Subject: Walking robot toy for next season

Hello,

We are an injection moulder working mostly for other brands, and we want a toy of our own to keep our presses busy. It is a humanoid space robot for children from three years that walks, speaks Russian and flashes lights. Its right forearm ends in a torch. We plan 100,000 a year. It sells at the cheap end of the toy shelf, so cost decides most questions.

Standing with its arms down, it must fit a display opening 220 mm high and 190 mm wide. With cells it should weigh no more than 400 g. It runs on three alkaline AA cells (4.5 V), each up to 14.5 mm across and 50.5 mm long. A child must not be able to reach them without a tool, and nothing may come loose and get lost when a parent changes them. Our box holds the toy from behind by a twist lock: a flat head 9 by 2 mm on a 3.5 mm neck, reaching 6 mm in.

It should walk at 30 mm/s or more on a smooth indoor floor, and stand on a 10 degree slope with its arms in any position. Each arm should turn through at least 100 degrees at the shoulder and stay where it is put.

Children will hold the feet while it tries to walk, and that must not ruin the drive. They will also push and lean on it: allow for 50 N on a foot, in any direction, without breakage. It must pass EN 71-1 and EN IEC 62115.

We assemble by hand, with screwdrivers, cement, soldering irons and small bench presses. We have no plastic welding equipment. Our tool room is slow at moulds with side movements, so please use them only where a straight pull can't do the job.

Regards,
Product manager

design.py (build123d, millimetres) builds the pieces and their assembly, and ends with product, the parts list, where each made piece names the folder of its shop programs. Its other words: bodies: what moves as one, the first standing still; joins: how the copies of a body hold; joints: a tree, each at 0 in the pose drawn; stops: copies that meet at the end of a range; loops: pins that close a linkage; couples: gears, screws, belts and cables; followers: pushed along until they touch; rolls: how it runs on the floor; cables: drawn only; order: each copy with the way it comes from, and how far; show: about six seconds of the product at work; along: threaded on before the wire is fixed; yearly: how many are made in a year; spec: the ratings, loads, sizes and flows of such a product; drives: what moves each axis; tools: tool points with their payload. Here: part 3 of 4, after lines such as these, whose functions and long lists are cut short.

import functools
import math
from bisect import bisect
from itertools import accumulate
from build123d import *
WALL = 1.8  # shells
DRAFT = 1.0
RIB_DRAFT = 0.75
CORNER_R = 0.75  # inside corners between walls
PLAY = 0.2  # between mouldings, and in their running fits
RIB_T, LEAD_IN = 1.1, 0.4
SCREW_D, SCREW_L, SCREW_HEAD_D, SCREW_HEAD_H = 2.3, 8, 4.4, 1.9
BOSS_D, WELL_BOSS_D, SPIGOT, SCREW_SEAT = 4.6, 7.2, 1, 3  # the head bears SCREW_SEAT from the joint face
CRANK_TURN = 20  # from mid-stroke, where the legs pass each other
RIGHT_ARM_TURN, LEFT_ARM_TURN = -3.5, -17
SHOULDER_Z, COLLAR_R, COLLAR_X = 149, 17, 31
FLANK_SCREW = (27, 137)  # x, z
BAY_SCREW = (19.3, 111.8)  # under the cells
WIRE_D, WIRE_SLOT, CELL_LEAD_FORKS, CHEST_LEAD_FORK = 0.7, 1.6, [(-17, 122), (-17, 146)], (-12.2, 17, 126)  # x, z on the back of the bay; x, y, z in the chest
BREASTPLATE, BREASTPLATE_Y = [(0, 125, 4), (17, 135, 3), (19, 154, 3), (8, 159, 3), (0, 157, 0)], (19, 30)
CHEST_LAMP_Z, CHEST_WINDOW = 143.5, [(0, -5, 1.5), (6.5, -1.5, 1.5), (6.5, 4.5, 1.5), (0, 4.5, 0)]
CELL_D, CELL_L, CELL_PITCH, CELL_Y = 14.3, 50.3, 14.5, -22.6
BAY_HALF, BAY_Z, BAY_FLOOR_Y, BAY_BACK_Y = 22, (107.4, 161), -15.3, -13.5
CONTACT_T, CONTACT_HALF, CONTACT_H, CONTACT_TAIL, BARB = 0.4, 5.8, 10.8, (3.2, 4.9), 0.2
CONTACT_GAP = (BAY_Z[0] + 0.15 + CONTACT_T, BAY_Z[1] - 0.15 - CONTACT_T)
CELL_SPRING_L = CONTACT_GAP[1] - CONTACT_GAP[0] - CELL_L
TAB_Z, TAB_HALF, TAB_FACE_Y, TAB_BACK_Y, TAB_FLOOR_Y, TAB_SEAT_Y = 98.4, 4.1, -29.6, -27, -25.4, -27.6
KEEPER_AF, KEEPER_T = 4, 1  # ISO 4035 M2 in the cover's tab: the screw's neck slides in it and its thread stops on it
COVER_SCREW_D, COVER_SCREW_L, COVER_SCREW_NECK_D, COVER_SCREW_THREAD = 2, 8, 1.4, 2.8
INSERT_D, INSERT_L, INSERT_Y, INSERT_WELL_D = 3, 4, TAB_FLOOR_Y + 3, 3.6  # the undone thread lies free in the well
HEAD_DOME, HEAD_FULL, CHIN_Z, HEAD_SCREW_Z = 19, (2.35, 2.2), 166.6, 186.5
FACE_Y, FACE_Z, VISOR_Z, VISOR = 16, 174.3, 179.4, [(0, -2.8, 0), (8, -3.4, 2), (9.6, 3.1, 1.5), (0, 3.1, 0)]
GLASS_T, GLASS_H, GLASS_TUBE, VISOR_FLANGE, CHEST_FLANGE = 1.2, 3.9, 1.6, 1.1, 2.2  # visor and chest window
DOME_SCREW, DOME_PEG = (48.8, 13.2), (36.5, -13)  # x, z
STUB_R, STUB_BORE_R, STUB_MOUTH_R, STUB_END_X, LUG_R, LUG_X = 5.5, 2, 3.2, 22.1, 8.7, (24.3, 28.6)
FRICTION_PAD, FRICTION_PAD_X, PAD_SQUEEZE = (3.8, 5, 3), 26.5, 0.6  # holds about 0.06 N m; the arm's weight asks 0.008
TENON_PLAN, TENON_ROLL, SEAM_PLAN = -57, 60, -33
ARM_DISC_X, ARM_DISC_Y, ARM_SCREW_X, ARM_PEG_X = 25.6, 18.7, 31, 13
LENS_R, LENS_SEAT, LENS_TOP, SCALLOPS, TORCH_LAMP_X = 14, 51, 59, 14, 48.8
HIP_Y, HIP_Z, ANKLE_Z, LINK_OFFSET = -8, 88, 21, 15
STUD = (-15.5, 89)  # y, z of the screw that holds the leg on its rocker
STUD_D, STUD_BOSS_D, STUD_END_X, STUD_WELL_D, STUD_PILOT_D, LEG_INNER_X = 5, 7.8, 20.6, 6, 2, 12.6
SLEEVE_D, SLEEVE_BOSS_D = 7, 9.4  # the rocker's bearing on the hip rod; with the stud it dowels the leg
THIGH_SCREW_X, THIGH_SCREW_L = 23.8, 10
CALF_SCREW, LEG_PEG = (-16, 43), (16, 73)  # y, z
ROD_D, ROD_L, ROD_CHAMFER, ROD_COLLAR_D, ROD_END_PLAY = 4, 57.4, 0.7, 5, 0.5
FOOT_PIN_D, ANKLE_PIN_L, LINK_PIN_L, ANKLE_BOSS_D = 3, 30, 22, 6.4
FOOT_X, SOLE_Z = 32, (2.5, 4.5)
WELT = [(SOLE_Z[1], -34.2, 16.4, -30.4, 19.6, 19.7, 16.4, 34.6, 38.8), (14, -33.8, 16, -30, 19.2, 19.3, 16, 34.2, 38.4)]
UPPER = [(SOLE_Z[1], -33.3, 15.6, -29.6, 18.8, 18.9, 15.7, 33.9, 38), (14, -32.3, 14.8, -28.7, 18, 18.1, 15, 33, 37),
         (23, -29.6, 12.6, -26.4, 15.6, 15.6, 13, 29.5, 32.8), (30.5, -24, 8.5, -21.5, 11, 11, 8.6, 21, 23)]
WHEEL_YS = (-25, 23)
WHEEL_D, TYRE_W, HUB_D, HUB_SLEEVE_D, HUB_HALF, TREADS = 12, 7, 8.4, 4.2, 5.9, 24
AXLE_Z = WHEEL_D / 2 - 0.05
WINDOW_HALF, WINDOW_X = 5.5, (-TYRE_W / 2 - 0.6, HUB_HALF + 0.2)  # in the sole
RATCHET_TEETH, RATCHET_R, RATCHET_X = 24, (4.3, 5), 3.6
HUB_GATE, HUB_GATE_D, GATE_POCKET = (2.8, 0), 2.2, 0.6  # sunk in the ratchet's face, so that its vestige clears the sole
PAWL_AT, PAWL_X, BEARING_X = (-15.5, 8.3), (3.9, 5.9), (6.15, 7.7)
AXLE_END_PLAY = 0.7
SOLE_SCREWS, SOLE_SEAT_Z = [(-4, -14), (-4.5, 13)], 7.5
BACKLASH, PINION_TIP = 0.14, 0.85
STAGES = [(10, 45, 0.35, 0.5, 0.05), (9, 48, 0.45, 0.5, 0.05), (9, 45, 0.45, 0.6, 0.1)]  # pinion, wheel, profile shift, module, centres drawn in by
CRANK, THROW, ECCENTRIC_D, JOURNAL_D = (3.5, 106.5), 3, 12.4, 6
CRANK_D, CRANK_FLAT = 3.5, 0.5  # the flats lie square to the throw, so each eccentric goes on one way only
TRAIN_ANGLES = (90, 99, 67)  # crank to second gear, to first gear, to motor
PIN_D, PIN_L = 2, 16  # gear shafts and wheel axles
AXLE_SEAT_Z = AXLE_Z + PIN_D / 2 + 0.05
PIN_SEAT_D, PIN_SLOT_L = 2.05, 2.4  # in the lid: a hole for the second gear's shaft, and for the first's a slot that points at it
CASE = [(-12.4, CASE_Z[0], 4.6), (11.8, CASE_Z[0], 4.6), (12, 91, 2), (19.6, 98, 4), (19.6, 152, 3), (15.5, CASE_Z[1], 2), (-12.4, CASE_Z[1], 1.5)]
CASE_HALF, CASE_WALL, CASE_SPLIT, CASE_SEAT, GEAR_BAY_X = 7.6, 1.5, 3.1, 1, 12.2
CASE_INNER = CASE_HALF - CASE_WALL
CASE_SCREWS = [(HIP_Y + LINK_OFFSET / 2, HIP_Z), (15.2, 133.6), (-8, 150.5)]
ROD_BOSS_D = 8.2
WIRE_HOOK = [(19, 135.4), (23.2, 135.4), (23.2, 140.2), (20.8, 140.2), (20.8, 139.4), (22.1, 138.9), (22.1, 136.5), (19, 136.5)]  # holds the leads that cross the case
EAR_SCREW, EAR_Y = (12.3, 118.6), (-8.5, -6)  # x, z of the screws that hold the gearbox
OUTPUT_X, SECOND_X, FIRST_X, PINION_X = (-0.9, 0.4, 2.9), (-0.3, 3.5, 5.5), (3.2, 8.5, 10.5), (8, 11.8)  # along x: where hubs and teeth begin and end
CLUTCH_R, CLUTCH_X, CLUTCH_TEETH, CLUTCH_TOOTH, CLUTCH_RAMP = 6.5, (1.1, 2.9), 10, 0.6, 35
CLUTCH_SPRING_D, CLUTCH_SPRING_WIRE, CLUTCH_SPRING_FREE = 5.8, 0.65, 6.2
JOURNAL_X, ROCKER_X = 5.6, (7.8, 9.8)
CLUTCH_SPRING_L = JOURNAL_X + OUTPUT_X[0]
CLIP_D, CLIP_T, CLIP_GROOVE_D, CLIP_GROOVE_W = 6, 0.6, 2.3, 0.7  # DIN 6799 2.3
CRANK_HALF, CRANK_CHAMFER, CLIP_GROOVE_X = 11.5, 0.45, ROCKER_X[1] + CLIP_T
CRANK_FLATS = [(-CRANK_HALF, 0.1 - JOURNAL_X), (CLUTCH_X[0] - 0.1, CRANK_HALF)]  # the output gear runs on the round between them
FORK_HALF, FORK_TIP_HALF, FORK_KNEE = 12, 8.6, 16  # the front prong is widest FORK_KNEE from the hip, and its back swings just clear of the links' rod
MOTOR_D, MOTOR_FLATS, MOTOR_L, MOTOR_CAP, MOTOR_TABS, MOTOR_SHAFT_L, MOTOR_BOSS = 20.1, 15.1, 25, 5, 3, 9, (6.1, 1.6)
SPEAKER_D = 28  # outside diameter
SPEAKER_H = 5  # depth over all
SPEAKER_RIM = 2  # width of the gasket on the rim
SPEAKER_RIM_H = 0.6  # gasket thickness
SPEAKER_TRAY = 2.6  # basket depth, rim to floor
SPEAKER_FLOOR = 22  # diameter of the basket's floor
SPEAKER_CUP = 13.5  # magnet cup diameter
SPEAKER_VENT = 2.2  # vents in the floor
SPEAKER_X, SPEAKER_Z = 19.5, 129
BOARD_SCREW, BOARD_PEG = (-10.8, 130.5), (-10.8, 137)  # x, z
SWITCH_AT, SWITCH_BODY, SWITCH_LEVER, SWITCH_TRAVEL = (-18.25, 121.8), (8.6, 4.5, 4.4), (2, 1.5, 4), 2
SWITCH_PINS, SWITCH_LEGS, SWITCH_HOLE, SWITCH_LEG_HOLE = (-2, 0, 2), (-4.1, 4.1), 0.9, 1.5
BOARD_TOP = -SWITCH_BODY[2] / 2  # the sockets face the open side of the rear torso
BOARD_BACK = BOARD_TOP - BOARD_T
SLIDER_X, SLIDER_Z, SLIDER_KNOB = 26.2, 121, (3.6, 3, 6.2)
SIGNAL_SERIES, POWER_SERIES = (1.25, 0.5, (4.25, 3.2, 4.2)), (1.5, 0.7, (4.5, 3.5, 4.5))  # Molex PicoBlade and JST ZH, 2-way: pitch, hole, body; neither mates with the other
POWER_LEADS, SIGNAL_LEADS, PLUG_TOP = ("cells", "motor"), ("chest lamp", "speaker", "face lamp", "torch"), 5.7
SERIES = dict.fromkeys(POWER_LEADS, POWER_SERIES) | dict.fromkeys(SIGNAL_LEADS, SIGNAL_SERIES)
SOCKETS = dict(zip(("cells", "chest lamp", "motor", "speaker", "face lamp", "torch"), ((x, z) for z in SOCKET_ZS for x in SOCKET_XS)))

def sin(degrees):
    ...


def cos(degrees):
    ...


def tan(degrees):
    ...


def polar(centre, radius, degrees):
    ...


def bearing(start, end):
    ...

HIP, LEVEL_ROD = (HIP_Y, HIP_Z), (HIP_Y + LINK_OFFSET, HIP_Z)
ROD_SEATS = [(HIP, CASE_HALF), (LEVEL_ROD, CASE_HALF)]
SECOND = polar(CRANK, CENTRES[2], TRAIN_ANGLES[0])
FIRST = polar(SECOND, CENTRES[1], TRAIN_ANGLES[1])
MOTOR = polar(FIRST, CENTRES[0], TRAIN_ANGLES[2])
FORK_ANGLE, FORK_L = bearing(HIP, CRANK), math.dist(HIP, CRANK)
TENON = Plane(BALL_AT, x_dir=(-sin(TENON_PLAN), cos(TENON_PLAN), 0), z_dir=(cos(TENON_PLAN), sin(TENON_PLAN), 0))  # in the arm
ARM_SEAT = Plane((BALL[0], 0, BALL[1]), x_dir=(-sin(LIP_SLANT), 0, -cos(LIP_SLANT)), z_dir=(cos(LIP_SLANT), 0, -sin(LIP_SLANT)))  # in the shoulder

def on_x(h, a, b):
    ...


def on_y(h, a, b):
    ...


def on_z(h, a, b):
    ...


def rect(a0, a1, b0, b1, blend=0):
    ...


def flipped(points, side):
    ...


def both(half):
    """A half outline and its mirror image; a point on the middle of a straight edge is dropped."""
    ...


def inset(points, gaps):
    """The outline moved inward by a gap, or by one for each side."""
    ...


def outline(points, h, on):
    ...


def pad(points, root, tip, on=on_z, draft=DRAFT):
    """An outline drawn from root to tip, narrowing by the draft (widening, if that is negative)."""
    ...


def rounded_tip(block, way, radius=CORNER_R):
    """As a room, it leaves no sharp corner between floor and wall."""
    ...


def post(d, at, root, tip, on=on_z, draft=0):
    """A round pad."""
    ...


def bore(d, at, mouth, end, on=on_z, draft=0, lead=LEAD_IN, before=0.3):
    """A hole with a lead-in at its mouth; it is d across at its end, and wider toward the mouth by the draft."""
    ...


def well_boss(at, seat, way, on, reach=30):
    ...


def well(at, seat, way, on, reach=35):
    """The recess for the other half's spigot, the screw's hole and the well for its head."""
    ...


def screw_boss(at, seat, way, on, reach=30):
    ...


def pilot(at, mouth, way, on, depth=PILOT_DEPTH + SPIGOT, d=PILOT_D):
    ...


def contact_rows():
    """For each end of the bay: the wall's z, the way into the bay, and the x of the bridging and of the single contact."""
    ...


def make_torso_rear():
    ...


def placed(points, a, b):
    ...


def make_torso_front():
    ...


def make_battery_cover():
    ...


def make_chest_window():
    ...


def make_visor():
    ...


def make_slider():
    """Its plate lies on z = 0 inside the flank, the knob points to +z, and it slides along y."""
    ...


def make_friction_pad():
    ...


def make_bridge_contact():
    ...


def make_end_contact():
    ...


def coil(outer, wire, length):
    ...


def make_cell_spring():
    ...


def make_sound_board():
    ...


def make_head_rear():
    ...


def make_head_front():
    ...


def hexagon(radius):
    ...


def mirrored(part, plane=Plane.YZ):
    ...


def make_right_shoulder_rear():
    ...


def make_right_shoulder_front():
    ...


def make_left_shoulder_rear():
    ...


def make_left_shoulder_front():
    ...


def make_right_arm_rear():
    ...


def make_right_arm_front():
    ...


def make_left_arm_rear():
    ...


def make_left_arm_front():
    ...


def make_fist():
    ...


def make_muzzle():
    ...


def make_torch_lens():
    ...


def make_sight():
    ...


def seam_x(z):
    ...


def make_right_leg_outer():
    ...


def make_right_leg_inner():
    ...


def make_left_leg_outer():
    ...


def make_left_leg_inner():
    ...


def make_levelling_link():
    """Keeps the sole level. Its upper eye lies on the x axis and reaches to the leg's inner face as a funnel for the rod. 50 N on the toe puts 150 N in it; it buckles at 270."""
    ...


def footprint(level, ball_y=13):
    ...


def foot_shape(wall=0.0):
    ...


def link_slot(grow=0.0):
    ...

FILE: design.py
def pin_holes(side, grow=0.0):
    """In one wall of the foot: the ankle pin's bearing and the link pin's seat."""
    return [bore(d + 2 * grow, (y, ANKLE_Z), side * LINK_PIN_L / 2, side * 8.2, on_x, lead=0.3, before=11) for d, y in ((FOOT_PIN_D + PLAY, HIP_Y), (FOOT_PIN_D - 0.04, LEVEL_ROD[0]))]


def axle_rib(y, side):
    """It bears on the axle; its cross piece reaches lower, and stops the axle's end."""
    stop = PIN_L / 2 + AXLE_END_PLAY
    half = [(0.6, BEARING_X[0]), (0.6, stop, CORNER_R), (1.5, stop), (1.5, stop + RIB_T), (0.6, stop + RIB_T, CORNER_R), (0.6, 22)]
    cross = [(side * x, y + across, *blend) for across, x, *blend in both(half)]
    return pad(cross, AXLE_SEAT_Z, 32, draft=-RIB_DRAFT) + pad(flipped(rect(stop, stop + RIB_T, y - 1.5, y + 1.5), side), AXLE_SEAT_Z, SOLE_Z[1] + 0.3, draft=RIB_DRAFT)


@functools.cache
def make_foot():
    with BuildPart() as room:
        add(foot_shape(WALL))
        for y in WHEEL_YS:  # the axle ribs are blended into the wall, except where the heel wraps round them
            for side in (1, -1):
                add(pad(flipped(rect(BEARING_X[0], 22, y - 0.6, y + 0.6), side), AXLE_SEAT_Z, 32, draft=-RIB_DRAFT), mode=Mode.SUBTRACT)
                fillet([edge for edge in room.edges(Select.NEW) if edge.length > 5 and edge.center().Y > WHEEL_YS[0]], CORNER_R)
        rear, tyre_half = WHEEL_YS[0], TYRE_W / 2 + 0.5  # room for the rear wheel and its pawl
        add([pad(rect(-tyre_half, tyre_half, rear - WHEEL_D / 2 - 0.4, rear), SOLE_Z[1] - 1, AXLE_Z + 4.6), pad(rect(-tyre_half - 0.3, BEARING_X[0] + 0.3, rear - RATCHET_R[1] - 0.4, rear + 8), SOLE_Z[1] - 1, AXLE_Z + 4),
             pad(rect(-tyre_half - 0.6, BEARING_X[0] + 0.6, rear - 3, rear + 7), AXLE_Z, AXLE_Z + WHEEL_D / 2 + 2.8)])
        ribs = [axle_rib(y, side) for y in WHEEL_YS for side in (1, -1)]
        ribs.append(pad(rect(BEARING_X[0], 14, PAWL_AT[0] - 0.6, PAWL_AT[0] + 0.6), PAWL_AT[1] + 1.15, 32, draft=-RIB_DRAFT))
        add([*ribs, *(screw_boss(at, SOLE_SEAT_Z, 1, on_z) for at in SOLE_SCREWS)], mode=Mode.SUBTRACT)
    with BuildPart() as foot:
        add(foot_shape())
        add(room.part, mode=Mode.SUBTRACT)
        add([link_slot(), *pin_holes(1), *pin_holes(-1), *(pilot(at, SOLE_SEAT_Z - SPIGOT, 1, on_z, 9) for at in SOLE_SCREWS)], mode=Mode.SUBTRACT)
    return foot.part


def wheel_windows():
    """Narrow below."""
    low, top = SOLE_Z
    half = [(WINDOW_HALF, low - 1), (WINDOW_HALF, low + 0.4), (WHEEL_D / 2 + 0.3, top + 0.1), (WHEEL_D / 2 + 0.4, top + 3)]
    return [pad(placed(both(half), y, 0), *WINDOW_X, on_x, 0) for y in WHEEL_YS]


def make_sole():
    low, top = SOLE_Z
    with BuildPart() as sole:
        add(Solid.make_loft([outline(inset(footprint(WELT[0])[1], gap), z, on_z) for gap, z in ((0.1, top), (0.15, top - 0.8), (1.3, low))], True))
        rim = inset(footprint(UPPER[0])[1], WALL + 0.3)
        add(pad(rim, top - 0.5, top + 1.5, draft=3) - pad(inset(rim, 1.2), top - 1, top + 2, draft=-3))
        add([pad(flipped(rect(*BEARING_X, y - 3.5, y + 3.5), side), top - 0.5, AXLE_Z + 2) for y in WHEEL_YS for side in (1, -1)])
        add([pad(rect(x0, x1, PAWL_AT[0] - 2.8, PAWL_AT[0] + 2.8), top - 0.5, PAWL_AT[1] + 1.6, draft=RIB_DRAFT) for x0, x1 in (BEARING_X, (PAWL_X[0] - 1.7, PAWL_X[0] - 0.2))])
        add([post(WELL_BOSS_D, at, top - 0.5, SOLE_SEAT_Z, draft=DRAFT) for at in SOLE_SCREWS])
        for (y, z), x0 in [*(((y, AXLE_Z), -9) for y in WHEEL_YS), (PAWL_AT, 1.8)]:  # open bearings
            with BuildSketch(Plane.YZ.offset(x0)):
                with Locations((y, z + 3)):
                    SlotCenterToCenter(6, PIN_D + 0.15, rotation=90)
            extrude(amount=9 - x0, mode=Mode.SUBTRACT)
        add([*wheel_windows(), *(pad(rect(-HUB_HALF - 0.2, 0, y - 2.2, y + 2.2), AXLE_Z - HUB_SLEEVE_D / 2 - 0.3, top + 1, draft=0) for y in WHEEL_YS)], mode=Mode.SUBTRACT)
        for at in SOLE_SCREWS:
            add(well(at, SOLE_SEAT_Z, -1, on_z, 8), mode=Mode.SUBTRACT)
    return sole.part


def make_wheel_hub():
    """Turns about z; its ratchet lets the wheel roll forward only."""
    pitch = 360 / RATCHET_TEETH
    with BuildPart() as hub:
        with BuildSketch(Plane.XY.offset(RATCHET_X)):
            with BuildLine():
                Polyline(*(polar((0, 0), r, pitch * (k + turn)) for k in range(RATCHET_TEETH) for r, turn in ((RATCHET_R[0], 0), (RATCHET_R[1], 0.8), (RATCHET_R[1], 1))), close=True)
            make_face()
        extrude(amount=HUB_HALF - RATCHET_X)
        add(post(HUB_D + 0.06, (0, 0), RATCHET_X, -TYRE_W / 2, draft=RIB_DRAFT))
        add(post(HUB_SLEEVE_D, (0, 0), 0, -HUB_HALF, draft=DRAFT))
        add([bore(PIN_D - 0.06, (0, 0), HUB_HALF, 0), post(PIN_D + 0.02, (0, 0), 0.5, -HUB_HALF, draft=-RIB_DRAFT)], mode=Mode.SUBTRACT)
        add(post(HUB_GATE_D, HUB_GATE, HUB_HALF + 0.1, HUB_HALF - GATE_POCKET, draft=10), mode=Mode.SUBTRACT)
    return hub.part


def make_tyre():
    with BuildPart() as tyre:
        with BuildSketch(Plane.XY.offset(-TYRE_W / 2)):
            Circle(WHEEL_D / 2)
            with PolarLocations(WHEEL_D / 2 + 0.1, TREADS, 180 / TREADS):
                Circle(0.45, mode=Mode.SUBTRACT)
            Circle(HUB_D / 2 - 0.1, mode=Mode.SUBTRACT)
        extrude(amount=TYRE_W)
    return tyre.part


def make_pawl():
    """Pivots about z; its weight drops the hook between the ratchet's teeth."""
    axle = (WHEEL_YS[0] - PAWL_AT[0], AXLE_Z - PAWL_AT[1])
    x, y = axle[0] - 0.03, axle[1] + RATCHET_R[0] + 0.13
    with BuildPart() as pawl:
        with BuildSketch(Plane.XY.offset(PAWL_X[0])):
            Circle(2.2)
            with BuildLine():
                Polyline((0, -1), (-3.6, 0.6), (-5.4, 2.8), (x, y + 1.1), (x, y), (x - 0.25, y + 0.02), (x - 1.7, y + 1.2), (x - 1.7, y + 2.9), (-4.4, 4.8), (0.8, 1.8), close=True)
            make_face()
        extrude(amount=PAWL_X[1] - PAWL_X[0])
        add(post(PIN_D, (0, 0), PAWL_X[0] - 1.8, BEARING_X[1]))
    return pawl.part


# ---------------------------------------------------------------- Gearbox. Gears turn about their z, which lies along the product's x

def teeth(stage, is_wheel, z0, z1):
    """Involute teeth of a stage's pinion or wheel; one lies on +x. Pinions have shortened tips."""
    count, (shift, module) = STAGES[stage][is_wheel], STAGES[stage][2:4]
    pitch, base, shift = module * count / 2, module * count / 2 * cos(20), -shift if is_wheel else shift
    root, tip = pitch + module * (shift - 1.25), pitch + module * (shift + (1 if is_wheel else PINION_TIP))

    def half_angle(r):
        roll = math.acos(min(base / r, 1))
        return math.degrees((math.pi / 2 + 2 * shift * tan(20) - BACKLASH / module / 2) / count + tan(20) - math.radians(20) - math.tan(roll) + roll)

    radii = [max(base, root), (max(base, root) + tip) / 2, tip]
    edges = []
    for k in range(count):
        up, down, ahead = ([Vector(*polar((0, 0), r, 360 * n / count + side * half_angle(r)), z0) for r in radii] for n, side in ((k, -1), (k, 1), (k + 1, -1)))
        gap = [down[0], *(Vector(*polar((0, 0), root, 360 * n / count + side * half_angle(root)), z0) for n, side in ((k, 1), (k + 1, -1)) if root < base), ahead[0]]
        edges += [Edge.make_three_point_arc(*up), Edge.make_line(up[-1], down[-1]), Edge.make_three_point_arc(*down[::-1]), *map(Edge.make_line, gap, gap[1:])]
    return Solid.extrude(Face(Wire(edges)), (0, 0, z1 - z0))


def make_motor_pinion():
    with BuildPart() as pinion:
        add(teeth(0, False, *PINION_X))
        add(bore(PIN_D - 0.04, (0, 0), PINION_X[0], PINION_X[1] + 1, lead=0.3), mode=Mode.SUBTRACT)
    return pinion.part


def compound_gear(stage, x):
    with BuildPart() as gear:
        add([teeth(stage + 1, False, x[0], x[1]), teeth(stage, True, x[1], x[2])])
        add(bore(PIN_D + 0.1, (0, 0), x[0], x[2] + 1, lead=0.3), mode=Mode.SUBTRACT)
    return gear.part


def make_first_gear():
    return compound_gear(0, FIRST_X)


def make_second_gear():
    return compound_gear(1, SECOND_X)


def clutch_teeth(grow=0.0):
    face, tip = CLUTCH_X[0], 0.15 + grow
    foot = tip + (CLUTCH_TOOTH + 0.05) / tan(CLUTCH_RAMP)
    ridge = pad([(-foot, face + 0.05), (foot, face + 0.05), (tip, face - CLUTCH_TOOTH), (-tip, face - CLUTCH_TOOTH)], 4.2 - 4 * grow, CLUTCH_R - 0.2 + 4 * grow, on_x, 0)
    return [ridge.rotate(Axis.Z, 360 * k / CLUTCH_TEETH) for k in range(CLUTCH_TEETH)]


def make_output_gear():
    """Runs free on the round of the crank shaft. The spring presses it on the clutch ring; overloaded, it rides up the ring's teeth and slips."""
    with BuildPart() as gear:
        add([teeth(2, True, *OUTPUT_X[1:]), post(2 * CLUTCH_R + 4, (0, 0), OUTPUT_X[1], OUTPUT_X[0])])
        add([post(2 * (CLUTCH_R + GATE_POCKET), (0, 0), CLUTCH_X[0], OUTPUT_X[2] + 1), *clutch_teeth(0.03)], mode=Mode.SUBTRACT)
        add(bore(CRANK_D + 0.1, (0, 0), OUTPUT_X[0], OUTPUT_X[2], lead=0.3), mode=Mode.SUBTRACT)
    return gear.part


def flatted_bore(mouth, end, play):
    """A hole along z for the crank shaft, with a lead-in; its flat lies toward +y."""
    flat, way = CRANK_D / 2 - CRANK_FLAT + play / 2, math.copysign(1, end - mouth)
    land = [(flat + 0.3, mouth), (flat, mouth + way * 0.3), (flat, end + way), (5, end + way), (5, mouth - way), (flat + 0.3, mouth - way)]
    return bore(CRANK_D + play, (0, 0), mouth, end, lead=0.3) - pad(land, -5, 5, on_x, 0)


def make_clutch_ring():
    """Keyed on the shaft's flat; its hub bears on the right eccentric."""
    with BuildPart() as ring:
        add([post(2 * CLUTCH_R, (0, 0), *CLUTCH_X), post(6.6, (0, 0), CLUTCH_X[1], JOURNAL_X), *clutch_teeth()])
        add(flatted_bore(CLUTCH_X[0], JOURNAL_X + 1, 0.1), mode=Mode.SUBTRACT)
    return ring.part


def make_clutch_spring():
    return coil(CLUTCH_SPRING_D, CLUTCH_SPRING_WIRE, CLUTCH_SPRING_L)


def make_crank_shaft():
    """A clip in each groove takes the clutch spring's thrust."""
    r, root, inner = CRANK_D / 2, CLIP_GROOVE_D / 2, CLIP_GROOVE_X - CLIP_GROOVE_W
    half = [(inner, r), (inner, root), (CLIP_GROOVE_X, root), (CLIP_GROOVE_X, r), (CRANK_HALF - CRANK_CHAMFER, r), (CRANK_HALF, r - CRANK_CHAMFER), (CRANK_HALF, 0)]
    with BuildPart() as shaft:
        add(revolved([(radius, z) for z, radius in (*half, *flipped(half, -1)[::-1])]))
        for z0, z1 in CRANK_FLATS:
            with Locations((0, r - CRANK_FLAT, z0)):
                Box(CRANK_D, r, z1 - z0, align=(Align.CENTER, Align.MIN, Align.MIN), mode=Mode.SUBTRACT)
    return shaft.part


def make_eccentric():
    with BuildPart() as eccentric:
        add([post(ECCENTRIC_D, (THROW, 0), *ROCKER_X), post(JOURNAL_D, (0, 0), JOURNAL_X, ROCKER_X[0])])
        add(flatted_bore(JOURNAL_X, ROCKER_X[1] + 1, 0.06), mode=Mode.SUBTRACT)
    return eccentric.part

@functools.cache
def make_right_rocker():
    """Swings on the hip rod, which lies on the x axis; its fork straddles an eccentric, and its sleeve and stud carry the leg."""
    stud, slot = (STUD[0] - HIP_Y, STUD[1] - HIP_Z), ECCENTRIC_D + 0.2
    with BuildPart() as rocker:
        with BuildSketch(Plane.YZ.offset(ROCKER_X[0])):
            with Locations(Rot(0, 0, FORK_ANGLE)):
                tip, lug = FORK_L + THROW + 1.5, polar((0, 0), math.dist(HIP, STUD), bearing(HIP, STUD) - FORK_ANGLE)
                Polygon((0, -4), (FORK_KNEE, -FORK_HALF), (tip, -FORK_TIP_HALF), (tip, FORK_TIP_HALF), (FORK_L - THROW, FORK_HALF),
                        polar(lug, 3.4, 95), lug, align=None)
                with Locations((FORK_L + 10 - THROW - 0.3, 0)):
                    SlotCenterToCenter(20, slot, mode=Mode.SUBTRACT)
            SlotCenterPoint((stud[0] / 2, stud[1] / 2), (0, 0), 7)
            Circle(4.2)
        extrude(amount=ROCKER_X[1] - ROCKER_X[0])
        add([post(SLEEVE_D, (0, 0), ROCKER_X[1], STUD_END_X - PLAY, on_x, RIB_DRAFT), post(STUD_D + 0.25, stud, ROCKER_X[1], STUD_END_X, on_x, RIB_DRAFT)])
        ends = (((0, 0), SLEEVE_D / 2 - 0.1, -90), (stud, STUD_D / 2, -90), (stud, STUD_D / 2, 90), ((0, 0), SLEEVE_D / 2 - 0.1, 90))
        add(pad([polar(at, r, bearing(HIP, STUD) + turn) for at, r, turn in ends], ROCKER_X[1], LEG_INNER_X - PLAY, on_x, RIB_DRAFT))  # a web ties sleeve and stud together
        add([bore(ROD_D + PLAY, (0, 0), ROCKER_X[0], STUD_END_X, on_x, 0.5), pilot(stud, STUD_END_X, -1, on_x, 11, STUD_PILOT_D)], mode=Mode.SUBTRACT)
    return rocker.part


def make_left_rocker():
    return mirrored(make_right_rocker())


def hip_rod_profile():
    """Radius and z. The collar is shut in between the gear case and its lid."""
    r, collar, end = ROD_D / 2, ROD_COLLAR_D / 2, ROD_L / 2
    half = [(end, 0), (end, r - ROD_CHAMFER), (end - 2 * ROD_CHAMFER, r), (CASE_SPLIT - 0.05, r), (CASE_SPLIT - 0.05, collar - 0.2), (CASE_SPLIT - 0.25, collar)]
    return [(radius, z) for z, radius in (*flipped(half, -1), *half[::-1])]


def make_hip_rod():
    return revolved(hip_rod_profile())


def motor_pocket(gap):
    y, z, corner = MOTOR_D / 2 + gap, MOTOR_FLATS / 2 + gap, 6.9 + gap * 0.4
    return placed(both([(corner, -z, 0), (y + 1.05, -3, 4), (y + 1.05, 3, 4), (corner, z, 0)]), *MOTOR)


def mounting_ear(side):
    x, z = EAR_SCREW
    ear = pad(rect(*EAR_Y, z - 3.3, z + 3.3), side * (CASE_HALF - 0.5), side * (x + 2.6), on_x, RIB_DRAFT)
    slot = pad(flipped([(x - 1.25, z - 1.25, 1.2), (x + 4, z - 1.4, 0), (x + 4, z + 1.4, 0), (x - 1.25, z + 1.25, 1.2)], side), EAR_Y[0] - 1, EAR_Y[1] + 1, on_y, 0)
    return ear - slot


def rod_bosses(side):
    """They fill the foot of one half of the case."""
    return [*(post(ROD_BOSS_D, at, CASE_SPLIT, side * 7, on_x, -RIB_DRAFT) for at in (HIP, LEVEL_ROD)), pad(rect(-15, 15, 80, HIP_Z + 0.5), CASE_SPLIT, side * 7, on_x, -RIB_DRAFT)]


def rod_seats(side):
    """The rods slip in with 0.1 of play, and stop on their collars."""
    return [bore(ROD_D + 0.1, at, side * CASE_SPLIT, side * (end + 0.1), on_x, 0.6, 0.3) for at, end in ROD_SEATS]


def terminal_windows(grow=0.0):
    """Each opens round one of the motor's tags and runs on as a channel, in which the lead lies below the face that the shoulder's stub turns against."""
    y, z = MOTOR
    rear = [(-7.8, 1.6), (-5.4, 1.6), (-5.4, -2.6), (2.6, -10.6), (-0.4, -10.6), (-7.8, -3.2)]
    return [pad(placed(inset(points, -grow), y, z), MOTOR_BACK - 3, MOTOR_BACK + 0.3, on_x, 0) for points in (rear, rect(5.4, 7.8, -10.6, 1.6))]


MOTOR_BACK = CASE_INNER - MOTOR_L - 0.1


def case_room(side):
    corners = [(y, z, max(blend, 2 * CORNER_R)) for y, z, blend in inset(CASE, CASE_WALL)]
    return rounded_tip(pad(corners, CASE_SPLIT, side * CASE_INNER, on_x, RIB_DRAFT), (side, 0, 0))


def case_body(side, housing):
    """One half of the case, with the housing that stands out of it blended in at its root."""
    with BuildPart() as half:
        add([pad(inset(CASE, -3), CASE_SPLIT, side * CASE_HALF, on_x, 0), housing])
        back = half.faces().filter_by(Plane.YZ).sort_by_distance((side * CASE_HALF, *CRANK))[0]
        fillet(back.inner_wires()[0].edges(), CORNER_R)
        add(pad(CASE, CASE_SPLIT, side * 25, on_x, RIB_DRAFT), mode=Mode.INTERSECT)
    return half.part


@functools.cache
def make_gear_case():
    with BuildPart() as room:
        add(case_room(-1))
        add([*(well_boss(at, CASE_SEAT + 1, -1, on_x, 10) & pad(rect(-30, 30, 70, 170), CASE_SEAT, -20, on_x, 0) for at in CASE_SCREWS),
             *rod_bosses(-1), post(4.4, FIRST, FIRST_X[0] - 0.15, -7, on_x, -RIB_DRAFT), post(4.4, SECOND, SECOND_X[0] - 0.15, -7, on_x, -RIB_DRAFT),
             pad(rect(MOTOR[0] - 1, MOTOR[0] + 5, MOTOR[1] - 9.2, MOTOR[1] - 7), CASE_SPLIT, -7, on_x, -RIB_DRAFT)], mode=Mode.SUBTRACT)
        add(pad(motor_pocket(0.3), CASE_SPLIT, MOTOR_BACK, on_x, RIB_DRAFT))
    with BuildPart() as case:
        add([case_body(-1, pad(motor_pocket(CASE_WALL), -CASE_INNER, MOTOR_BACK - CASE_WALL, on_x, RIB_DRAFT)), mounting_ear(-1),
             pad(WIRE_HOOK, CASE_SPLIT, 0.5 - CASE_HALF, on_x, 0.5)])
        add(room.part, mode=Mode.SUBTRACT)
        add([bore(JOURNAL_D + PLAY, CRANK, -CASE_HALF, 0, on_x, lead=0.3), *rod_seats(-1), *(bore(ROD_COLLAR_D + 0.1, at, CASE_SPLIT, -CASE_SPLIT, on_x, RIB_DRAFT) for at in (HIP, LEVEL_ROD)),
             bore(PIN_D - 0.03, FIRST, FIRST_X[0] - 0.15, FIRST_PIN_X, on_x, lead=0.3), bore(PIN_D - 0.03, SECOND, SECOND_X[0] - 0.15, SECOND_PIN_X, on_x, lead=0.3),
             bore(MOTOR_BOSS[0] + 0.1, MOTOR, MOTOR_BACK, MOTOR_BACK - 3, on_x), *terminal_windows()], mode=Mode.SUBTRACT)
        for at in CASE_SCREWS:
            add([*well(at, CASE_SEAT, -1, on_x, 25), post(BOSS_D + PLAY + 0.05, at, CASE_SEAT - SPIGOT + 0.3, CASE_SPLIT + 1, on_x, -DRAFT)], mode=Mode.SUBTRACT)
    return case.part


FIRST_PIN_X, SECOND_PIN_X = GEAR_BAY_X + 0.4 - PIN_L, -CASE_INNER - 0.3


def gear_bay(wall):
    """The raised part of the lid over the first gear and the motor's pinion."""
    with BuildPart() as bay:
        add([rounded_tip(post(2 * (r + wall), at, CASE_INNER - 0.5 + wall, GEAR_BAY_X + wall, on_x, RIB_DRAFT), (1, 0, 0), CORNER_R + wall) for at, r in ((FIRST, 12.05), (MOTOR, 3.7))])
    return bay.part


@functools.cache
def make_gear_case_lid():
    with BuildPart() as room:
        add(case_room(1))
        add([pad(placed(rect(-12.5, 12.5, -1, 10), *MOTOR), CASE_SPLIT, CASE_INNER + 0.5, on_x, 0) & pad(motor_pocket(1.5), 0, 9, on_x, 0),
             *rod_bosses(1), post(3.8, SECOND, SECOND_X[2] + 0.15, CASE_INNER + 0.5, on_x)], mode=Mode.SUBTRACT)
        flats = [(CASE_SPLIT - 1, MOTOR_FLATS / 2 + 0.45), (CASE_SPLIT, MOTOR_FLATS / 2 + 0.45), (CASE_SPLIT + LEAD_IN, MOTOR_FLATS / 2 + 0.05), (9, MOTOR_FLATS / 2 + 0.05)]
        add([gear_bay(0), bore(MOTOR_D + 0.1, MOTOR, CASE_SPLIT, CASE_INNER, on_x) & pad([(x, MOTOR[1] + up * z) for up in (1, -1) for x, z in flats[::up]], -15, 25, on_y, 0)])
        add(post(4.4, FIRST, FIRST_X[2] + 0.15, GEAR_BAY_X + 0.5, on_x), mode=Mode.SUBTRACT)
    with BuildPart() as lid:
        add([case_body(1, gear_bay(CASE_WALL - 0.1)), post(4.4, SECOND, CASE_INNER + 0.5, SECOND_PIN_X + PIN_L + 1.2, on_x, DRAFT), mounting_ear(1)])
        add(room.part, mode=Mode.SUBTRACT)
        add([post(BOSS_D, at, CASE_SEAT - SPIGOT, CASE_INNER + 0.5, on_x, -RIB_DRAFT) for at in CASE_SCREWS])
        add([bore(JOURNAL_D + PLAY, CRANK, CASE_HALF, 0, on_x, lead=0.3), *rod_seats(1), post(PIN_D + 0.8, MOTOR, 9, 16, on_x),
             bore(PIN_SEAT_D, SECOND, SECOND_X[2] + 0.15, SECOND_PIN_X + PIN_L + 0.1, on_x), *(pilot(at, CASE_SEAT - SPIGOT, 1, on_x) for at in CASE_SCREWS)], mode=Mode.SUBTRACT)
        mouth = FIRST_X[2] + 0.15
        for lead, depth, taper in ((LEAD_IN, LEAD_IN, 45), (0, FIRST_PIN_X + PIN_L + 0.1 - mouth, 0)):  # the slot takes up the scatter of the shafts' distance
            with BuildSketch(Plane.YZ.offset(mouth)):
                with Locations(FIRST):
                    SlotOverall(PIN_SLOT_L + 2 * lead, PIN_SEAT_D + 2 * lead, rotation=TRAIN_ANGLES[1])
            extrude(amount=depth, taper=taper, mode=Mode.SUBTRACT)
    return lid.part


# ---------------------------------------------------------------- Bought parts, to their catalogue sizes

def revolved(profile):
    with BuildPart() as part:
        with BuildSketch(Plane.XZ):
            with BuildLine():
                Polyline(*profile, close=True)
            make_face()
        revolve(axis=Axis.Z)
    return part.part


def cross_head_screw(d, length, head_d, head_h, tip):
    with BuildPart() as screw:
        add(revolved([(0, -length), (tip[0], -length), (d / 2, tip[1] - length), (d / 2, 0), (head_d / 2, 0), (head_d / 2, 0.55 * head_h), (0.33 * head_d, head_h), (0, head_h)]))
        with BuildSketch(Plane.XY.offset(head_h)):
            Rectangle(0.55 * head_d, 0.55)
            Rectangle(0.55, 0.55 * head_d)
        extrude(amount=-0.6 * head_h, mode=Mode.SUBTRACT)
    return screw.part


def make_screw(length=SCREW_L):
    return cross_head_screw(SCREW_D, length, SCREW_HEAD_D, SCREW_HEAD_H, (0.25, 1.8))


def make_cover_screw():
    """Captive: its shank is necked below the thread's root between head and thread."""
    with BuildPart() as screw:
        add(cross_head_screw(COVER_SCREW_D, COVER_SCREW_L, 4, 1.6, (0.75, 0.25)))
        with BuildSketch():
            Circle(COVER_SCREW_D)
            Circle(COVER_SCREW_NECK_D / 2, mode=Mode.SUBTRACT)
        extrude(amount=COVER_SCREW_THREAD - COVER_SCREW_L, mode=Mode.SUBTRACT)
    return screw.part


def make_screw_keeper():
    flat, corner = KEEPER_AF / 2, KEEPER_AF / 2 / cos(30) + 0.1
    with BuildPart() as nut:
        add(pad(hexagon(flat / cos(30)), 0, KEEPER_T, draft=0))
        add(revolved([(COVER_SCREW_D / 2, 0), (flat - 0.05, 0), (corner, 0.3), (corner, KEEPER_T - 0.3), (flat - 0.05, KEEPER_T), (COVER_SCREW_D / 2, KEEPER_T)]), mode=Mode.INTERSECT)
    return nut.part


def make_cover_insert():
    return revolved([(COVER_SCREW_D / 2, 0), (INSERT_D / 2, 0), (INSERT_D / 2, -INSERT_L), (COVER_SCREW_D / 2, -INSERT_L)])


def make_crank_clip():
    with BuildPart() as clip:
        with BuildSketch():
            Circle(CLIP_D / 2)
            Circle(CLIP_GROOVE_D / 2, mode=Mode.SUBTRACT)
            Rectangle(CLIP_D, CLIP_GROOVE_D - 0.15, align=(Align.MIN, Align.CENTER), mode=Mode.SUBTRACT)
        extrude(amount=CLIP_T)
    return clip.part


def dowel(d, length):
    return revolved([(0, 0), (0.4 * d, 0), (d / 2, 0.1 * d), (d / 2, length - 0.1 * d), (0.4 * d, length), (0, length)])


def make_cell():
    r, shoulder = CELL_D / 2, CELL_L - 1.2
    return revolved([(0, 0), (r - 0.4, 0), (r, 0.5), (r, shoulder - 0.5), (r - 0.4, shoulder), (2.55, shoulder), (2.55, CELL_L), (0, CELL_L)])


def lamp(d, height):
    with BuildPart() as led:
        Cylinder(d / 2 + 0.4, 1, align=(Align.CENTER, Align.CENTER, Align.MIN))
        Cylinder(d / 2, height, align=(Align.CENTER, Align.CENTER, Align.MIN))
        fillet(led.edges().sort_by(Axis.Z)[-1], d / 2 - 0.15)
        with Locations((-1.27, 0, -2), (1.27, 0, -2)):
            Box(0.5, 0.5, 4)
    return led.part


def motor_can(width, top, length):
    with BuildPart() as can:
        with BuildSketch(Plane.XY.offset(top)):
            Circle(width / 2)
            Rectangle(width + 1, MOTOR_FLATS + width - MOTOR_D, mode=Mode.INTERSECT)
        extrude(amount=-length)
    return can.part


def make_motor():
    down = (Align.CENTER, Align.CENTER, Align.MAX)
    with BuildPart() as motor:
        add(motor_can(MOTOR_D, 0, MOTOR_L - MOTOR_CAP))
        fillet(motor.faces().sort_by(Axis.Z)[-1].edges(), 0.9)
        add(motor_can(MOTOR_D - 1, MOTOR_CAP - MOTOR_L, MOTOR_CAP))  # end cap
        Cylinder(MOTOR_BOSS[0] / 2, MOTOR_BOSS[1], align=(Align.CENTER, Align.CENTER, Align.MIN))
        Cylinder(PIN_D / 2 + 0.02, 2 * MOTOR_BOSS[1] + 2, mode=Mode.SUBTRACT)
        with Locations((0, 0, -MOTOR_L)):
            Cylinder(MOTOR_BOSS[0] / 2, MOTOR_TABS / 2, align=down)  # rear bearing
            with Locations((-MOTOR_D * 0.33, 0), (MOTOR_D * 0.33, 0)):
                Box(0.4, 2, MOTOR_TABS, align=down)  # terminals
    return motor.part


def make_motor_shaft():
    return revolved([(0, -2.5), (PIN_D / 2, -2.5), (PIN_D / 2, MOTOR_SHAFT_L - 0.2), (PIN_D / 2 - 0.2, MOTOR_SHAFT_L), (0, MOTOR_SHAFT_L)])


def make_speaker_basket():
    a, b, g = SPEAKER_D / 2 - SPEAKER_RIM - 0.8, SPEAKER_FLOOR / 2, -SPEAKER_RIM_H
    with BuildPart() as basket:
        with BuildSketch(Plane.XZ):  # 0.5 mm sheet, pressed to a tray with a flat rim
            with BuildLine():
                Polyline((0, -SPEAKER_TRAY), (b, -SPEAKER_TRAY), (a, g), (SPEAKER_D / 2, g), (SPEAKER_D / 2, g - 0.5), (a + 0.5, g - 0.5), (b + 0.4, -SPEAKER_TRAY - 0.5), (0, -SPEAKER_TRAY - 0.5), close=True)
            make_face()
        revolve(axis=Axis.Z)
        with PolarLocations((SPEAKER_CUP + SPEAKER_FLOOR) / 4, 6):
            Cylinder(SPEAKER_VENT / 2, 100, mode=Mode.SUBTRACT)
        with Locations((0, 0, -SPEAKER_H)):
            Cylinder(SPEAKER_CUP / 2, SPEAKER_H - SPEAKER_TRAY, align=(Align.CENTER, Align.CENTER, Align.MIN))  # the magnet in its cup
        fillet(basket.edges().group_by(Axis.Z)[0], 0.5)
    return basket.part


def make_speaker_cone():
    a, g, c = SPEAKER_D / 2 - SPEAKER_RIM, -SPEAKER_RIM_H, SPEAKER_CUP * 0.36
    roll, low = 0.07 * SPEAKER_D, -SPEAKER_TRAY + 0.6
    with BuildPart() as cone:
        with BuildSketch(Plane.XZ):  # rim, roll, cone and dome: one curve drawn twice, 0.25 mm apart
            with BuildLine():
                for up in (0, 0.25):
                    Line((a - 0.02, g + up), (a - 0.8, g + up))
                    ThreePointArc((a - 0.8, g + up), (a - 0.8 - roll / 2, g + up + 0.1 * roll), (a - 0.8 - roll, g + up))
                    Line((a - 0.8 - roll, g + up), (c, low + up))
                    ThreePointArc((c, low + up), (c / 2, low + up + 0.19 * c), (0, low + up + 0.25 * c))
                Line((a - 0.02, g), (a - 0.02, g + 0.25))
                Line((0, low + 0.25 * c), (0, low + 0.25 * c + 0.25))
            make_face()
        revolve(axis=Axis.Z)
    return cone.part


def make_speaker_gasket():
    with BuildPart() as gasket:
        Cylinder(SPEAKER_D / 2, SPEAKER_RIM_H, align=(Align.CENTER, Align.CENTER, Align.MAX))
        Cylinder(SPEAKER_D / 2 - SPEAKER_RIM, SPEAKER_RIM_H, align=(Align.CENTER, Align.CENTER, Align.MAX), mode=Mode.SUBTRACT)
    return gasket.part


def make_speaker_terminals():
    wide = (SPEAKER_FLOOR - SPEAKER_CUP) / 2 - 0.6
    with BuildPart() as terminals:
        with Locations((0, -(SPEAKER_FLOOR + SPEAKER_CUP) / 4, -SPEAKER_TRAY - 0.5)):
            Box(SPEAKER_CUP * 0.38, wide, 0.6, align=(Align.CENTER, Align.CENTER, Align.MAX))
        with Locations((-SPEAKER_CUP * 0.1, -(SPEAKER_FLOOR + SPEAKER_CUP) / 4, -SPEAKER_TRAY - 1.1), (SPEAKER_CUP * 0.1, -(SPEAKER_FLOOR + SPEAKER_CUP) / 4, -SPEAKER_TRAY - 1.1)):
            Cylinder(min(wide, SPEAKER_CUP * 0.2) * 0.4, 0.2, align=(Align.CENTER, Align.CENTER, Align.MAX))  # solder
    return terminals.part


def make_switch():
    """It stands on z = 0; its lever points to -y and slides along x."""
    length, depth, height = SWITCH_BODY
    with BuildPart() as switch:
        Box(length, depth, height, align=(Align.CENTER, Align.CENTER, Align.MIN))
        with Locations((0, -depth / 2, height / 2)):
            Box(SWITCH_LEVER[0] + SWITCH_TRAVEL + 0.2, 2, SWITCH_LEVER[1] + 0.2, mode=Mode.SUBTRACT)
        with Locations(*[(x, 0, -1.2) for x in SWITCH_PINS]):
            Box(0.6, 0.4, 4)
        with Locations(*[(x, 0, -1) for x in SWITCH_LEGS]):  # legs of the frame
            Box(0.3, 1.1, 4)
    return switch.part


def make_switch_lever():
    with BuildPart() as lever:
        with Locations((-SWITCH_TRAVEL / 2, 0.95 - SWITCH_BODY[1] / 2, SWITCH_BODY[2] / 2)):
            Box(SWITCH_LEVER[0], SWITCH_LEVER[2] + 0.95, SWITCH_LEVER[1], align=(Align.CENTER, Align.MAX, Align.CENTER))
    return lever.part


def make_socket(series=SIGNAL_SERIES):
    pitch, hole, (length, width, height) = series
    with BuildPart() as socket:
        Box(length, width, height, align=(Align.CENTER, Align.CENTER, Align.MIN))
        with Locations((0, 0, height)):
            Box(length - 1, width - 1, 6, mode=Mode.SUBTRACT)
            with Locations((0, width / 2)):
                Box(1.2, 2, 6, mode=Mode.SUBTRACT)  # keyway
        with Locations((-pitch / 2, 0, -1.15), (pitch / 2, 0, -1.15)):
            Cylinder(hole / 2 - 0.1, 2.3)
    return socket.part


def make_plug(series=SIGNAL_SERIES):
    length, width, height = series[2]
    with BuildPart() as plug:
        with BuildSketch(Plane.XY.offset(height - 3)):
            Rectangle(length - 0.97, width - 0.97)
            with Locations((0, width / 2 - 0.5)):
                Rectangle(1.1, 0.9)  # key
        extrude(amount=PLUG_TOP - height + 3)
    return plug.part


# ---------------------------------------------------------------- Places

X, Y, Z = Vector(1, 0, 0), Vector(0, 1, 0), Vector(0, 0, 1)
SIDES = {"right": 1, "left": -1}


def facing(origin, z_dir, x_dir=None):
    return Plane(origin, x_dir=x_dir, z_dir=z_dir).location


def across(at, turn=0, x=0, side=1):
    """For a piece whose z lies along the product's x, through at = (y, z)."""
    return facing((x, *at), X * side, (0, cos(turn), sin(turn)))


def swung(at, angle):
    return Pos(0, *at) * Rot(angle, 0, 0)


def spot(place, *point):
    return [round(v, 3) for v in Plane(place).from_local_coords(point)]


def heading(place, *way):
    return [round(v, 4) for v in Plane(place).from_local_coords(way) - place.position]


def meshed(turn, stage):
    """The turn of a stage's pinion, from that of its wheel."""
    (pinion, wheel, *_), toward = STAGES[stage], TRAIN_ANGLES[2 - stage]
    return toward + 180 + 180 / pinion - (turn - toward) * wheel / pinion


def other_side(place):
    plane = Plane(place)
    return facing(*(Vector(-v.X, v.Y, v.Z) for v in (plane.origin, plane.z_dir, plane.x_dir)))


OUTPUT_TURN = FORK_ANGLE - CRANK_TURN
SECOND_TURN = meshed(OUTPUT_TURN, 2)
FIRST_TURN = meshed(SECOND_TURN, 1)
ROTOR_TURN = meshed(FIRST_TURN, 0)
ECCENTRIC_AT = {side: polar(CRANK, side * THROW, OUTPUT_TURN) for side in (1, -1)}
TILT = {side: bearing(HIP, at) - FORK_ANGLE for side, at in ECCENTRIC_AT.items()}
ANKLE_AT = {side: polar(HIP, HIP_Z - ANKLE_Z, tilt - 90) for side, tilt in TILT.items()}
LEG = {side: swung(HIP, tilt) * Pos(0, -HIP_Y, -HIP_Z) for side, tilt in TILT.items()}
FOOT = {side: Pos(side * FOOT_X, y - HIP_Y, z - ANKLE_Z) for side, (y, z) in ANKLE_AT.items()}
WHEELS = [FOOT[side] * across((y, AXLE_Z)) for side in (1, -1) for y in WHEEL_YS]
ARM_TURN = {1: RIGHT_ARM_TURN, -1: LEFT_ARM_TURN}
SHOULDER = {side: swung((0, SHOULDER_Z), turn) for side, turn in ARM_TURN.items()}
ARM_IN_SHOULDER = ARM_SEAT.location * Rot(0, 0, TENON_ROLL) * TENON.location.inverse()
ARM = {1: SHOULDER[1] * ARM_IN_SHOULDER, -1: SHOULDER[-1] * other_side(ARM_IN_SHOULDER)}
CONTACTS = [[facing((x, BAY_FLOOR_Y, z), Z * way, -X * way) for x in xs] for z, (_, way, *xs) in zip((CONTACT_GAP[0] - CONTACT_T, CONTACT_GAP[1] + CONTACT_T), contact_rows())]
CELLS = [(-CELL_PITCH, -1), (0, 1), (CELL_PITCH, -1)]  # x, and which way the plus pole points
CELL_SPRINGS = [facing((x, CELL_Y, CONTACT_GAP[way < 0]), Z * way) for x, way in CELLS]
SWITCH = facing((SWITCH_AT[0], BOARD_TOP, SWITCH_AT[1]), Y, Z)
PLUGS = {name: facing((x, BOARD_TOP, z), Y, X if name in POWER_LEADS else -X) for name, (x, z) in SOCKETS.items()}
VISOR_AT, CHEST_WINDOW_AT = facing((0, FACE_Y - WALL, VISOR_Z), Y, -X), facing((0, BREASTPLATE_Y[1] - WALL, CHEST_LAMP_Z), Y, -X)
FACE_LAMP, CHEST_LAMP = (place * Pos(0, 0, -GLASS_TUBE - 1) * Rot(0, 0, turn) for place, turn in ((VISOR_AT, 0), (CHEST_WINDOW_AT, -90)))
TORCH_LAMP = ARM[1] * facing((TORCH_LAMP_X, 0, 0), X, Y)
MOTOR_AT, SPEAKER_AT = across(MOTOR, x=CASE_INNER), across((0, SPEAKER_Z), x=SPEAKER_X)

if __name__ == "__main__":
    screw, pin, hip_rod, foot, sole, link = make_screw(), dowel(PIN_D, PIN_L), make_hip_rod(), make_foot(), make_sole(), make_levelling_link()
    hub, tyre, pawl, eccentric, pad_rubber = make_wheel_hub(), make_tyre(), make_pawl(), make_eccentric(), make_friction_pad()
    bridge, end_contact, cell, cell_spring = make_bridge_contact(), make_end_contact(), make_cell(), make_cell_spring()
    socket, plug, small_lamp, ankle_pin, link_pin = make_socket(), make_plug(), lamp(3, 5.2), dowel(FOOT_PIN_D, ANKLE_PIN_L), dowel(FOOT_PIN_D, LINK_PIN_L)
    thigh_screw, clip, power_socket, power_plug = make_screw(THIGH_SCREW_L), make_crank_clip(), make_socket(POWER_SERIES), make_plug(POWER_SERIES)
    assembly = Compound(children=[
        Location() * make_torso_rear(),  # Torso rear-1
        Location() * make_torso_front(),  # Torso front-1
        *[facing((side * x, -SCREW_SEAT, z), -Y) * screw for x, z in (FLANK_SCREW, BAY_SCREW) for side in (1, -1)],  # Torso screw
        Location() * make_battery_cover(),  # Battery cover-1
        facing((0, TAB_SEAT_Y, TAB_Z), -Y) * make_cover_screw(),  # Cover screw-1
        facing((0, TAB_FLOOR_Y - KEEPER_T, TAB_Z), Y, X) * make_screw_keeper(),  # Screw keeper-1
        facing((0, INSERT_Y, TAB_Z), -Y) * make_cover_insert(),  # Cover insert-1
        CHEST_WINDOW_AT * make_chest_window(),  # Chest window-1
        CHEST_LAMP * small_lamp,  # Chest lamp-1
        *[facing((side * FRICTION_PAD_X, PAD_SQUEEZE - STUB_R - FRICTION_PAD[2], SHOULDER_Z), Y, X) * pad_rubber for side in (1, -1)],  # Friction pad
        *[row[0] * bridge for row in CONTACTS],  # Bridge contact
        *[row[1] * end_contact for row in CONTACTS],  # End contact
        *[place * cell_spring for place in CELL_SPRINGS],  # Cell spring
        *[place * Pos(0, 0, CELL_SPRING_L) * cell for place in CELL_SPRINGS],  # Cell
        facing((SWITCH_AT[0], BOARD_BACK, SWITCH_AT[1]), Y, -X) * make_sound_board(),  # Sound board-1
        facing((BOARD_SCREW[0], BOARD_TOP, BOARD_SCREW[1]), Y) * screw,  # Board screw-1
        SWITCH * make_switch(),  # Switch-1
        SWITCH * make_switch_lever(),  # Switch lever-1
        facing((-SLIDER_X, 0, SLIDER_Z - SWITCH_TRAVEL / 2), -X, -Y) * make_slider(),  # Slider-1
        *[PLUGS[name] * socket for name in SIGNAL_LEADS],  # Socket
        *[PLUGS[name] * plug for name in SIGNAL_LEADS],  # Plug
        *[PLUGS[name] * power_socket for name in POWER_LEADS],  # Power socket
        *[PLUGS[name] * power_plug for name in POWER_LEADS],  # Power plug
        SPEAKER_AT * make_speaker_basket(),  # Speaker basket-1
        SPEAKER_AT * make_speaker_cone(),  # Speaker cone-1
        SPEAKER_AT * make_speaker_gasket(),  # Speaker gasket-1
        SPEAKER_AT * make_speaker_terminals(),  # Speaker terminals-1
        Location() * make_head_rear(),  # Head rear-1
        Location() * make_head_front(),  # Head front-1
        facing((0, -SCREW_SEAT, HEAD_SCREW_Z), -Y) * screw,  # Head screw-1
        VISOR_AT * make_visor(),  # Visor-1
        FACE_LAMP * small_lamp,  # Face lamp-1
        SHOULDER[1] * make_right_shoulder_rear(),  # Right shoulder rear-1
        SHOULDER[1] * make_right_shoulder_front(),  # Right shoulder front-1
        SHOULDER[-1] * make_left_shoulder_rear(),  # Left shoulder rear-1
        SHOULDER[-1] * make_left_shoulder_front(),  # Left shoulder front-1
        *[SHOULDER[side] * facing((side * DOME_SCREW[0], -SCREW_SEAT, DOME_SCREW[1]), -Y) * screw for side in (1, -1)],  # Shoulder screw
        ARM[1] * make_right_arm_rear(),  # Right arm rear-1
        ARM[1] * make_right_arm_front(),  # Right arm front-1
        ARM[-1] * make_left_arm_rear(),  # Left arm rear-1
        ARM[-1] * make_left_arm_front(),  # Left arm front-1
        *[ARM[side] * facing((ARM_SCREW_X, 0, -SCREW_SEAT), -Z) * screw for side in (1, -1)],  # Arm screw
        ARM[-1] * make_fist(),  # Fist-1
        ARM[1] * make_muzzle(),  # Muzzle-1
        ARM[1] * make_torch_lens(),  # Torch lens-1
        TORCH_LAMP * lamp(5, 8.6),  # Torch lamp-1
        ARM[1] * make_sight(),  # Sight-1
        Location() * make_gear_case(),  # Gear case-1
        Location() * make_gear_case_lid(),  # Gear case lid-1
        *[across(at, x=CASE_SEAT - SCREW_SEAT, side=-1) * screw for at in CASE_SCREWS],  # Case screw
        *[facing((side * EAR_SCREW[0], EAR_Y[1], EAR_SCREW[1]), Y) * screw for side in (1, -1)],  # Gearbox screw
        MOTOR_AT * make_motor(),  # Motor-1
        MOTOR_AT * make_motor_shaft(),  # Motor shaft-1
        across(MOTOR, ROTOR_TURN) * make_motor_pinion(),  # Motor pinion-1
        across(FIRST, FIRST_TURN) * make_first_gear(),  # First gear-1
        across(SECOND, SECOND_TURN) * make_second_gear(),  # Second gear-1
        *[across(at, x=x) * pin for at, x in ((FIRST, FIRST_PIN_X), (SECOND, SECOND_PIN_X))],  # Gear shaft
        across(CRANK, OUTPUT_TURN) * make_output_gear(),  # Output gear-1
        across(CRANK, OUTPUT_TURN) * make_clutch_ring(),  # Clutch ring-1
        across(CRANK, x=-JOURNAL_X) * make_clutch_spring(),  # Clutch spring-1
        across(CRANK, OUTPUT_TURN) * make_crank_shaft(),  # Crank shaft-1
        *[across(CRANK, OUTPUT_TURN + turn, side=side) * eccentric for side, turn in ((1, 0), (-1, 180))],  # Eccentric
        *[across(CRANK, OUTPUT_TURN, side * ROCKER_X[1], side) * clip for side in (1, -1)],  # Crank clip
        *[across(at) * hip_rod for at in (HIP, LEVEL_ROD)],  # Hip rod
        swung(HIP, TILT[1]) * make_right_rocker(),  # Right rocker-1
        swung(HIP, TILT[-1]) * make_left_rocker(),  # Left rocker-1
        LEG[1] * make_right_leg_outer(),  # Right leg outer-1
        LEG[1] * make_right_leg_inner(),  # Right leg inner-1
        LEG[-1] * make_left_leg_outer(),  # Left leg outer-1
        LEG[-1] * make_left_leg_inner(),  # Left leg inner-1
        *[LEG[side] * across(STUD, x=side * THIGH_SCREW_X, side=side) * thigh_screw for side in (1, -1)],  # Thigh screw
        *[LEG[side] * across(CALF_SCREW, x=side * (seam_x(CALF_SCREW[1]) - SCREW_SEAT), side=-side) * screw for side in (1, -1)],  # Calf screw
        *[swung(LEVEL_ROD, TILT[side]) * Rot(0, 0, turn) * link for side, turn in ((1, 0), (-1, 180))],  # Levelling link
        *[place * across((HIP_Y, ANKLE_Z), x=-ANKLE_PIN_L / 2) * ankle_pin for place in FOOT.values()],  # Ankle pin
        *[place * across((LEVEL_ROD[0], ANKLE_Z), x=-LINK_PIN_L / 2) * link_pin for place in FOOT.values()],  # Link pin
        *[place * foot for place in FOOT.values()],  # Foot
        *[place * sole for place in FOOT.values()],  # Sole
        *[place * facing((*at, SOLE_SEAT_Z - SCREW_SEAT), -Z) * screw for place in FOOT.values() for at in SOLE_SCREWS],  # Sole screw
        *[place * hub for place in WHEELS],  # Wheel hub
        *[place * tyre for place in WHEELS],  # Tyre
        *[place * Pos(0, 0, -PIN_L / 2) * pin for place in WHEELS],  # Axle
        *[place * across(PAWL_AT) * pawl for place in FOOT.values()],  # Pawl
    ])


# ---------------------------------------------------------------- Wiring

LAMP_PITCH, LAMP_LEAD = 2.54, 4


def wire(colour, start, points, end, moving_from=None):
    """From one (point, direction) to another; from a given point on it belongs to the right arm."""
    spots = [Vector(p) for p in (start[0], *points, end[0])]
    ways = [start[1] + 2 * (spots[1] - spots[0]).normalized(), *((b - a).normalized() + (c - b).normalized() for a, b, c in zip(spots, spots[1:], spots[2:])), end[1]]
    return {"d": WIRE_D, "finish": f"{colour} plastic",
            "through": [["right arm" if moving_from and k >= moving_from else "torso", [round(v, 2) for v in p], [round(v, 3) for v in Vector(way).normalized()]] for k, (p, way) in enumerate(zip(spots, ways))]}


def at_plug(name, pin):
    return spot(PLUGS[name], (pin - 1.5) * SERIES[name][0], 0, PLUG_TOP), Y


def twin(name, colours, points, ends, moving_from=None):
    """Two wires side by side, from a plug to two terminals."""
    spots, gap, gaps = [Vector(at_plug(name, 1.5)[0]), *map(Vector, points), (Vector(ends[0][0]) + Vector(ends[1][0])) / 2], X, []
    for before, after in zip(spots, spots[2:]):
        way = (after - before).normalized()
        gaps.append(gap := (gap - way * gap.dot(way)).normalized())
    ends = sorted(ends, key=lambda end: -Vector(end[0]).dot(gap))
    return [wire(colour, at_plug(name, pin), [p + g * side * 0.55 * WIRE_D for p, g in zip(spots[1:], gaps)], end, moving_from) for colour, pin, side, end in zip(colours, (1, 2), (1, -1), ends)]


def lamp_ends(place, way=(0, 0, 1), back=0.0):
    return [(spot(place, side * LAMP_PITCH / 2, -0.25 * way[1], back - LAMP_LEAD), heading(place, *way)) for side in (1, -1)]


SERVICE_LOOP = [(x, 7.3 + 0.5 * k, z) for k in range(15) for x, z in [polar((-14.6, 123.4), 4.2, 180 + 60 * k)]]
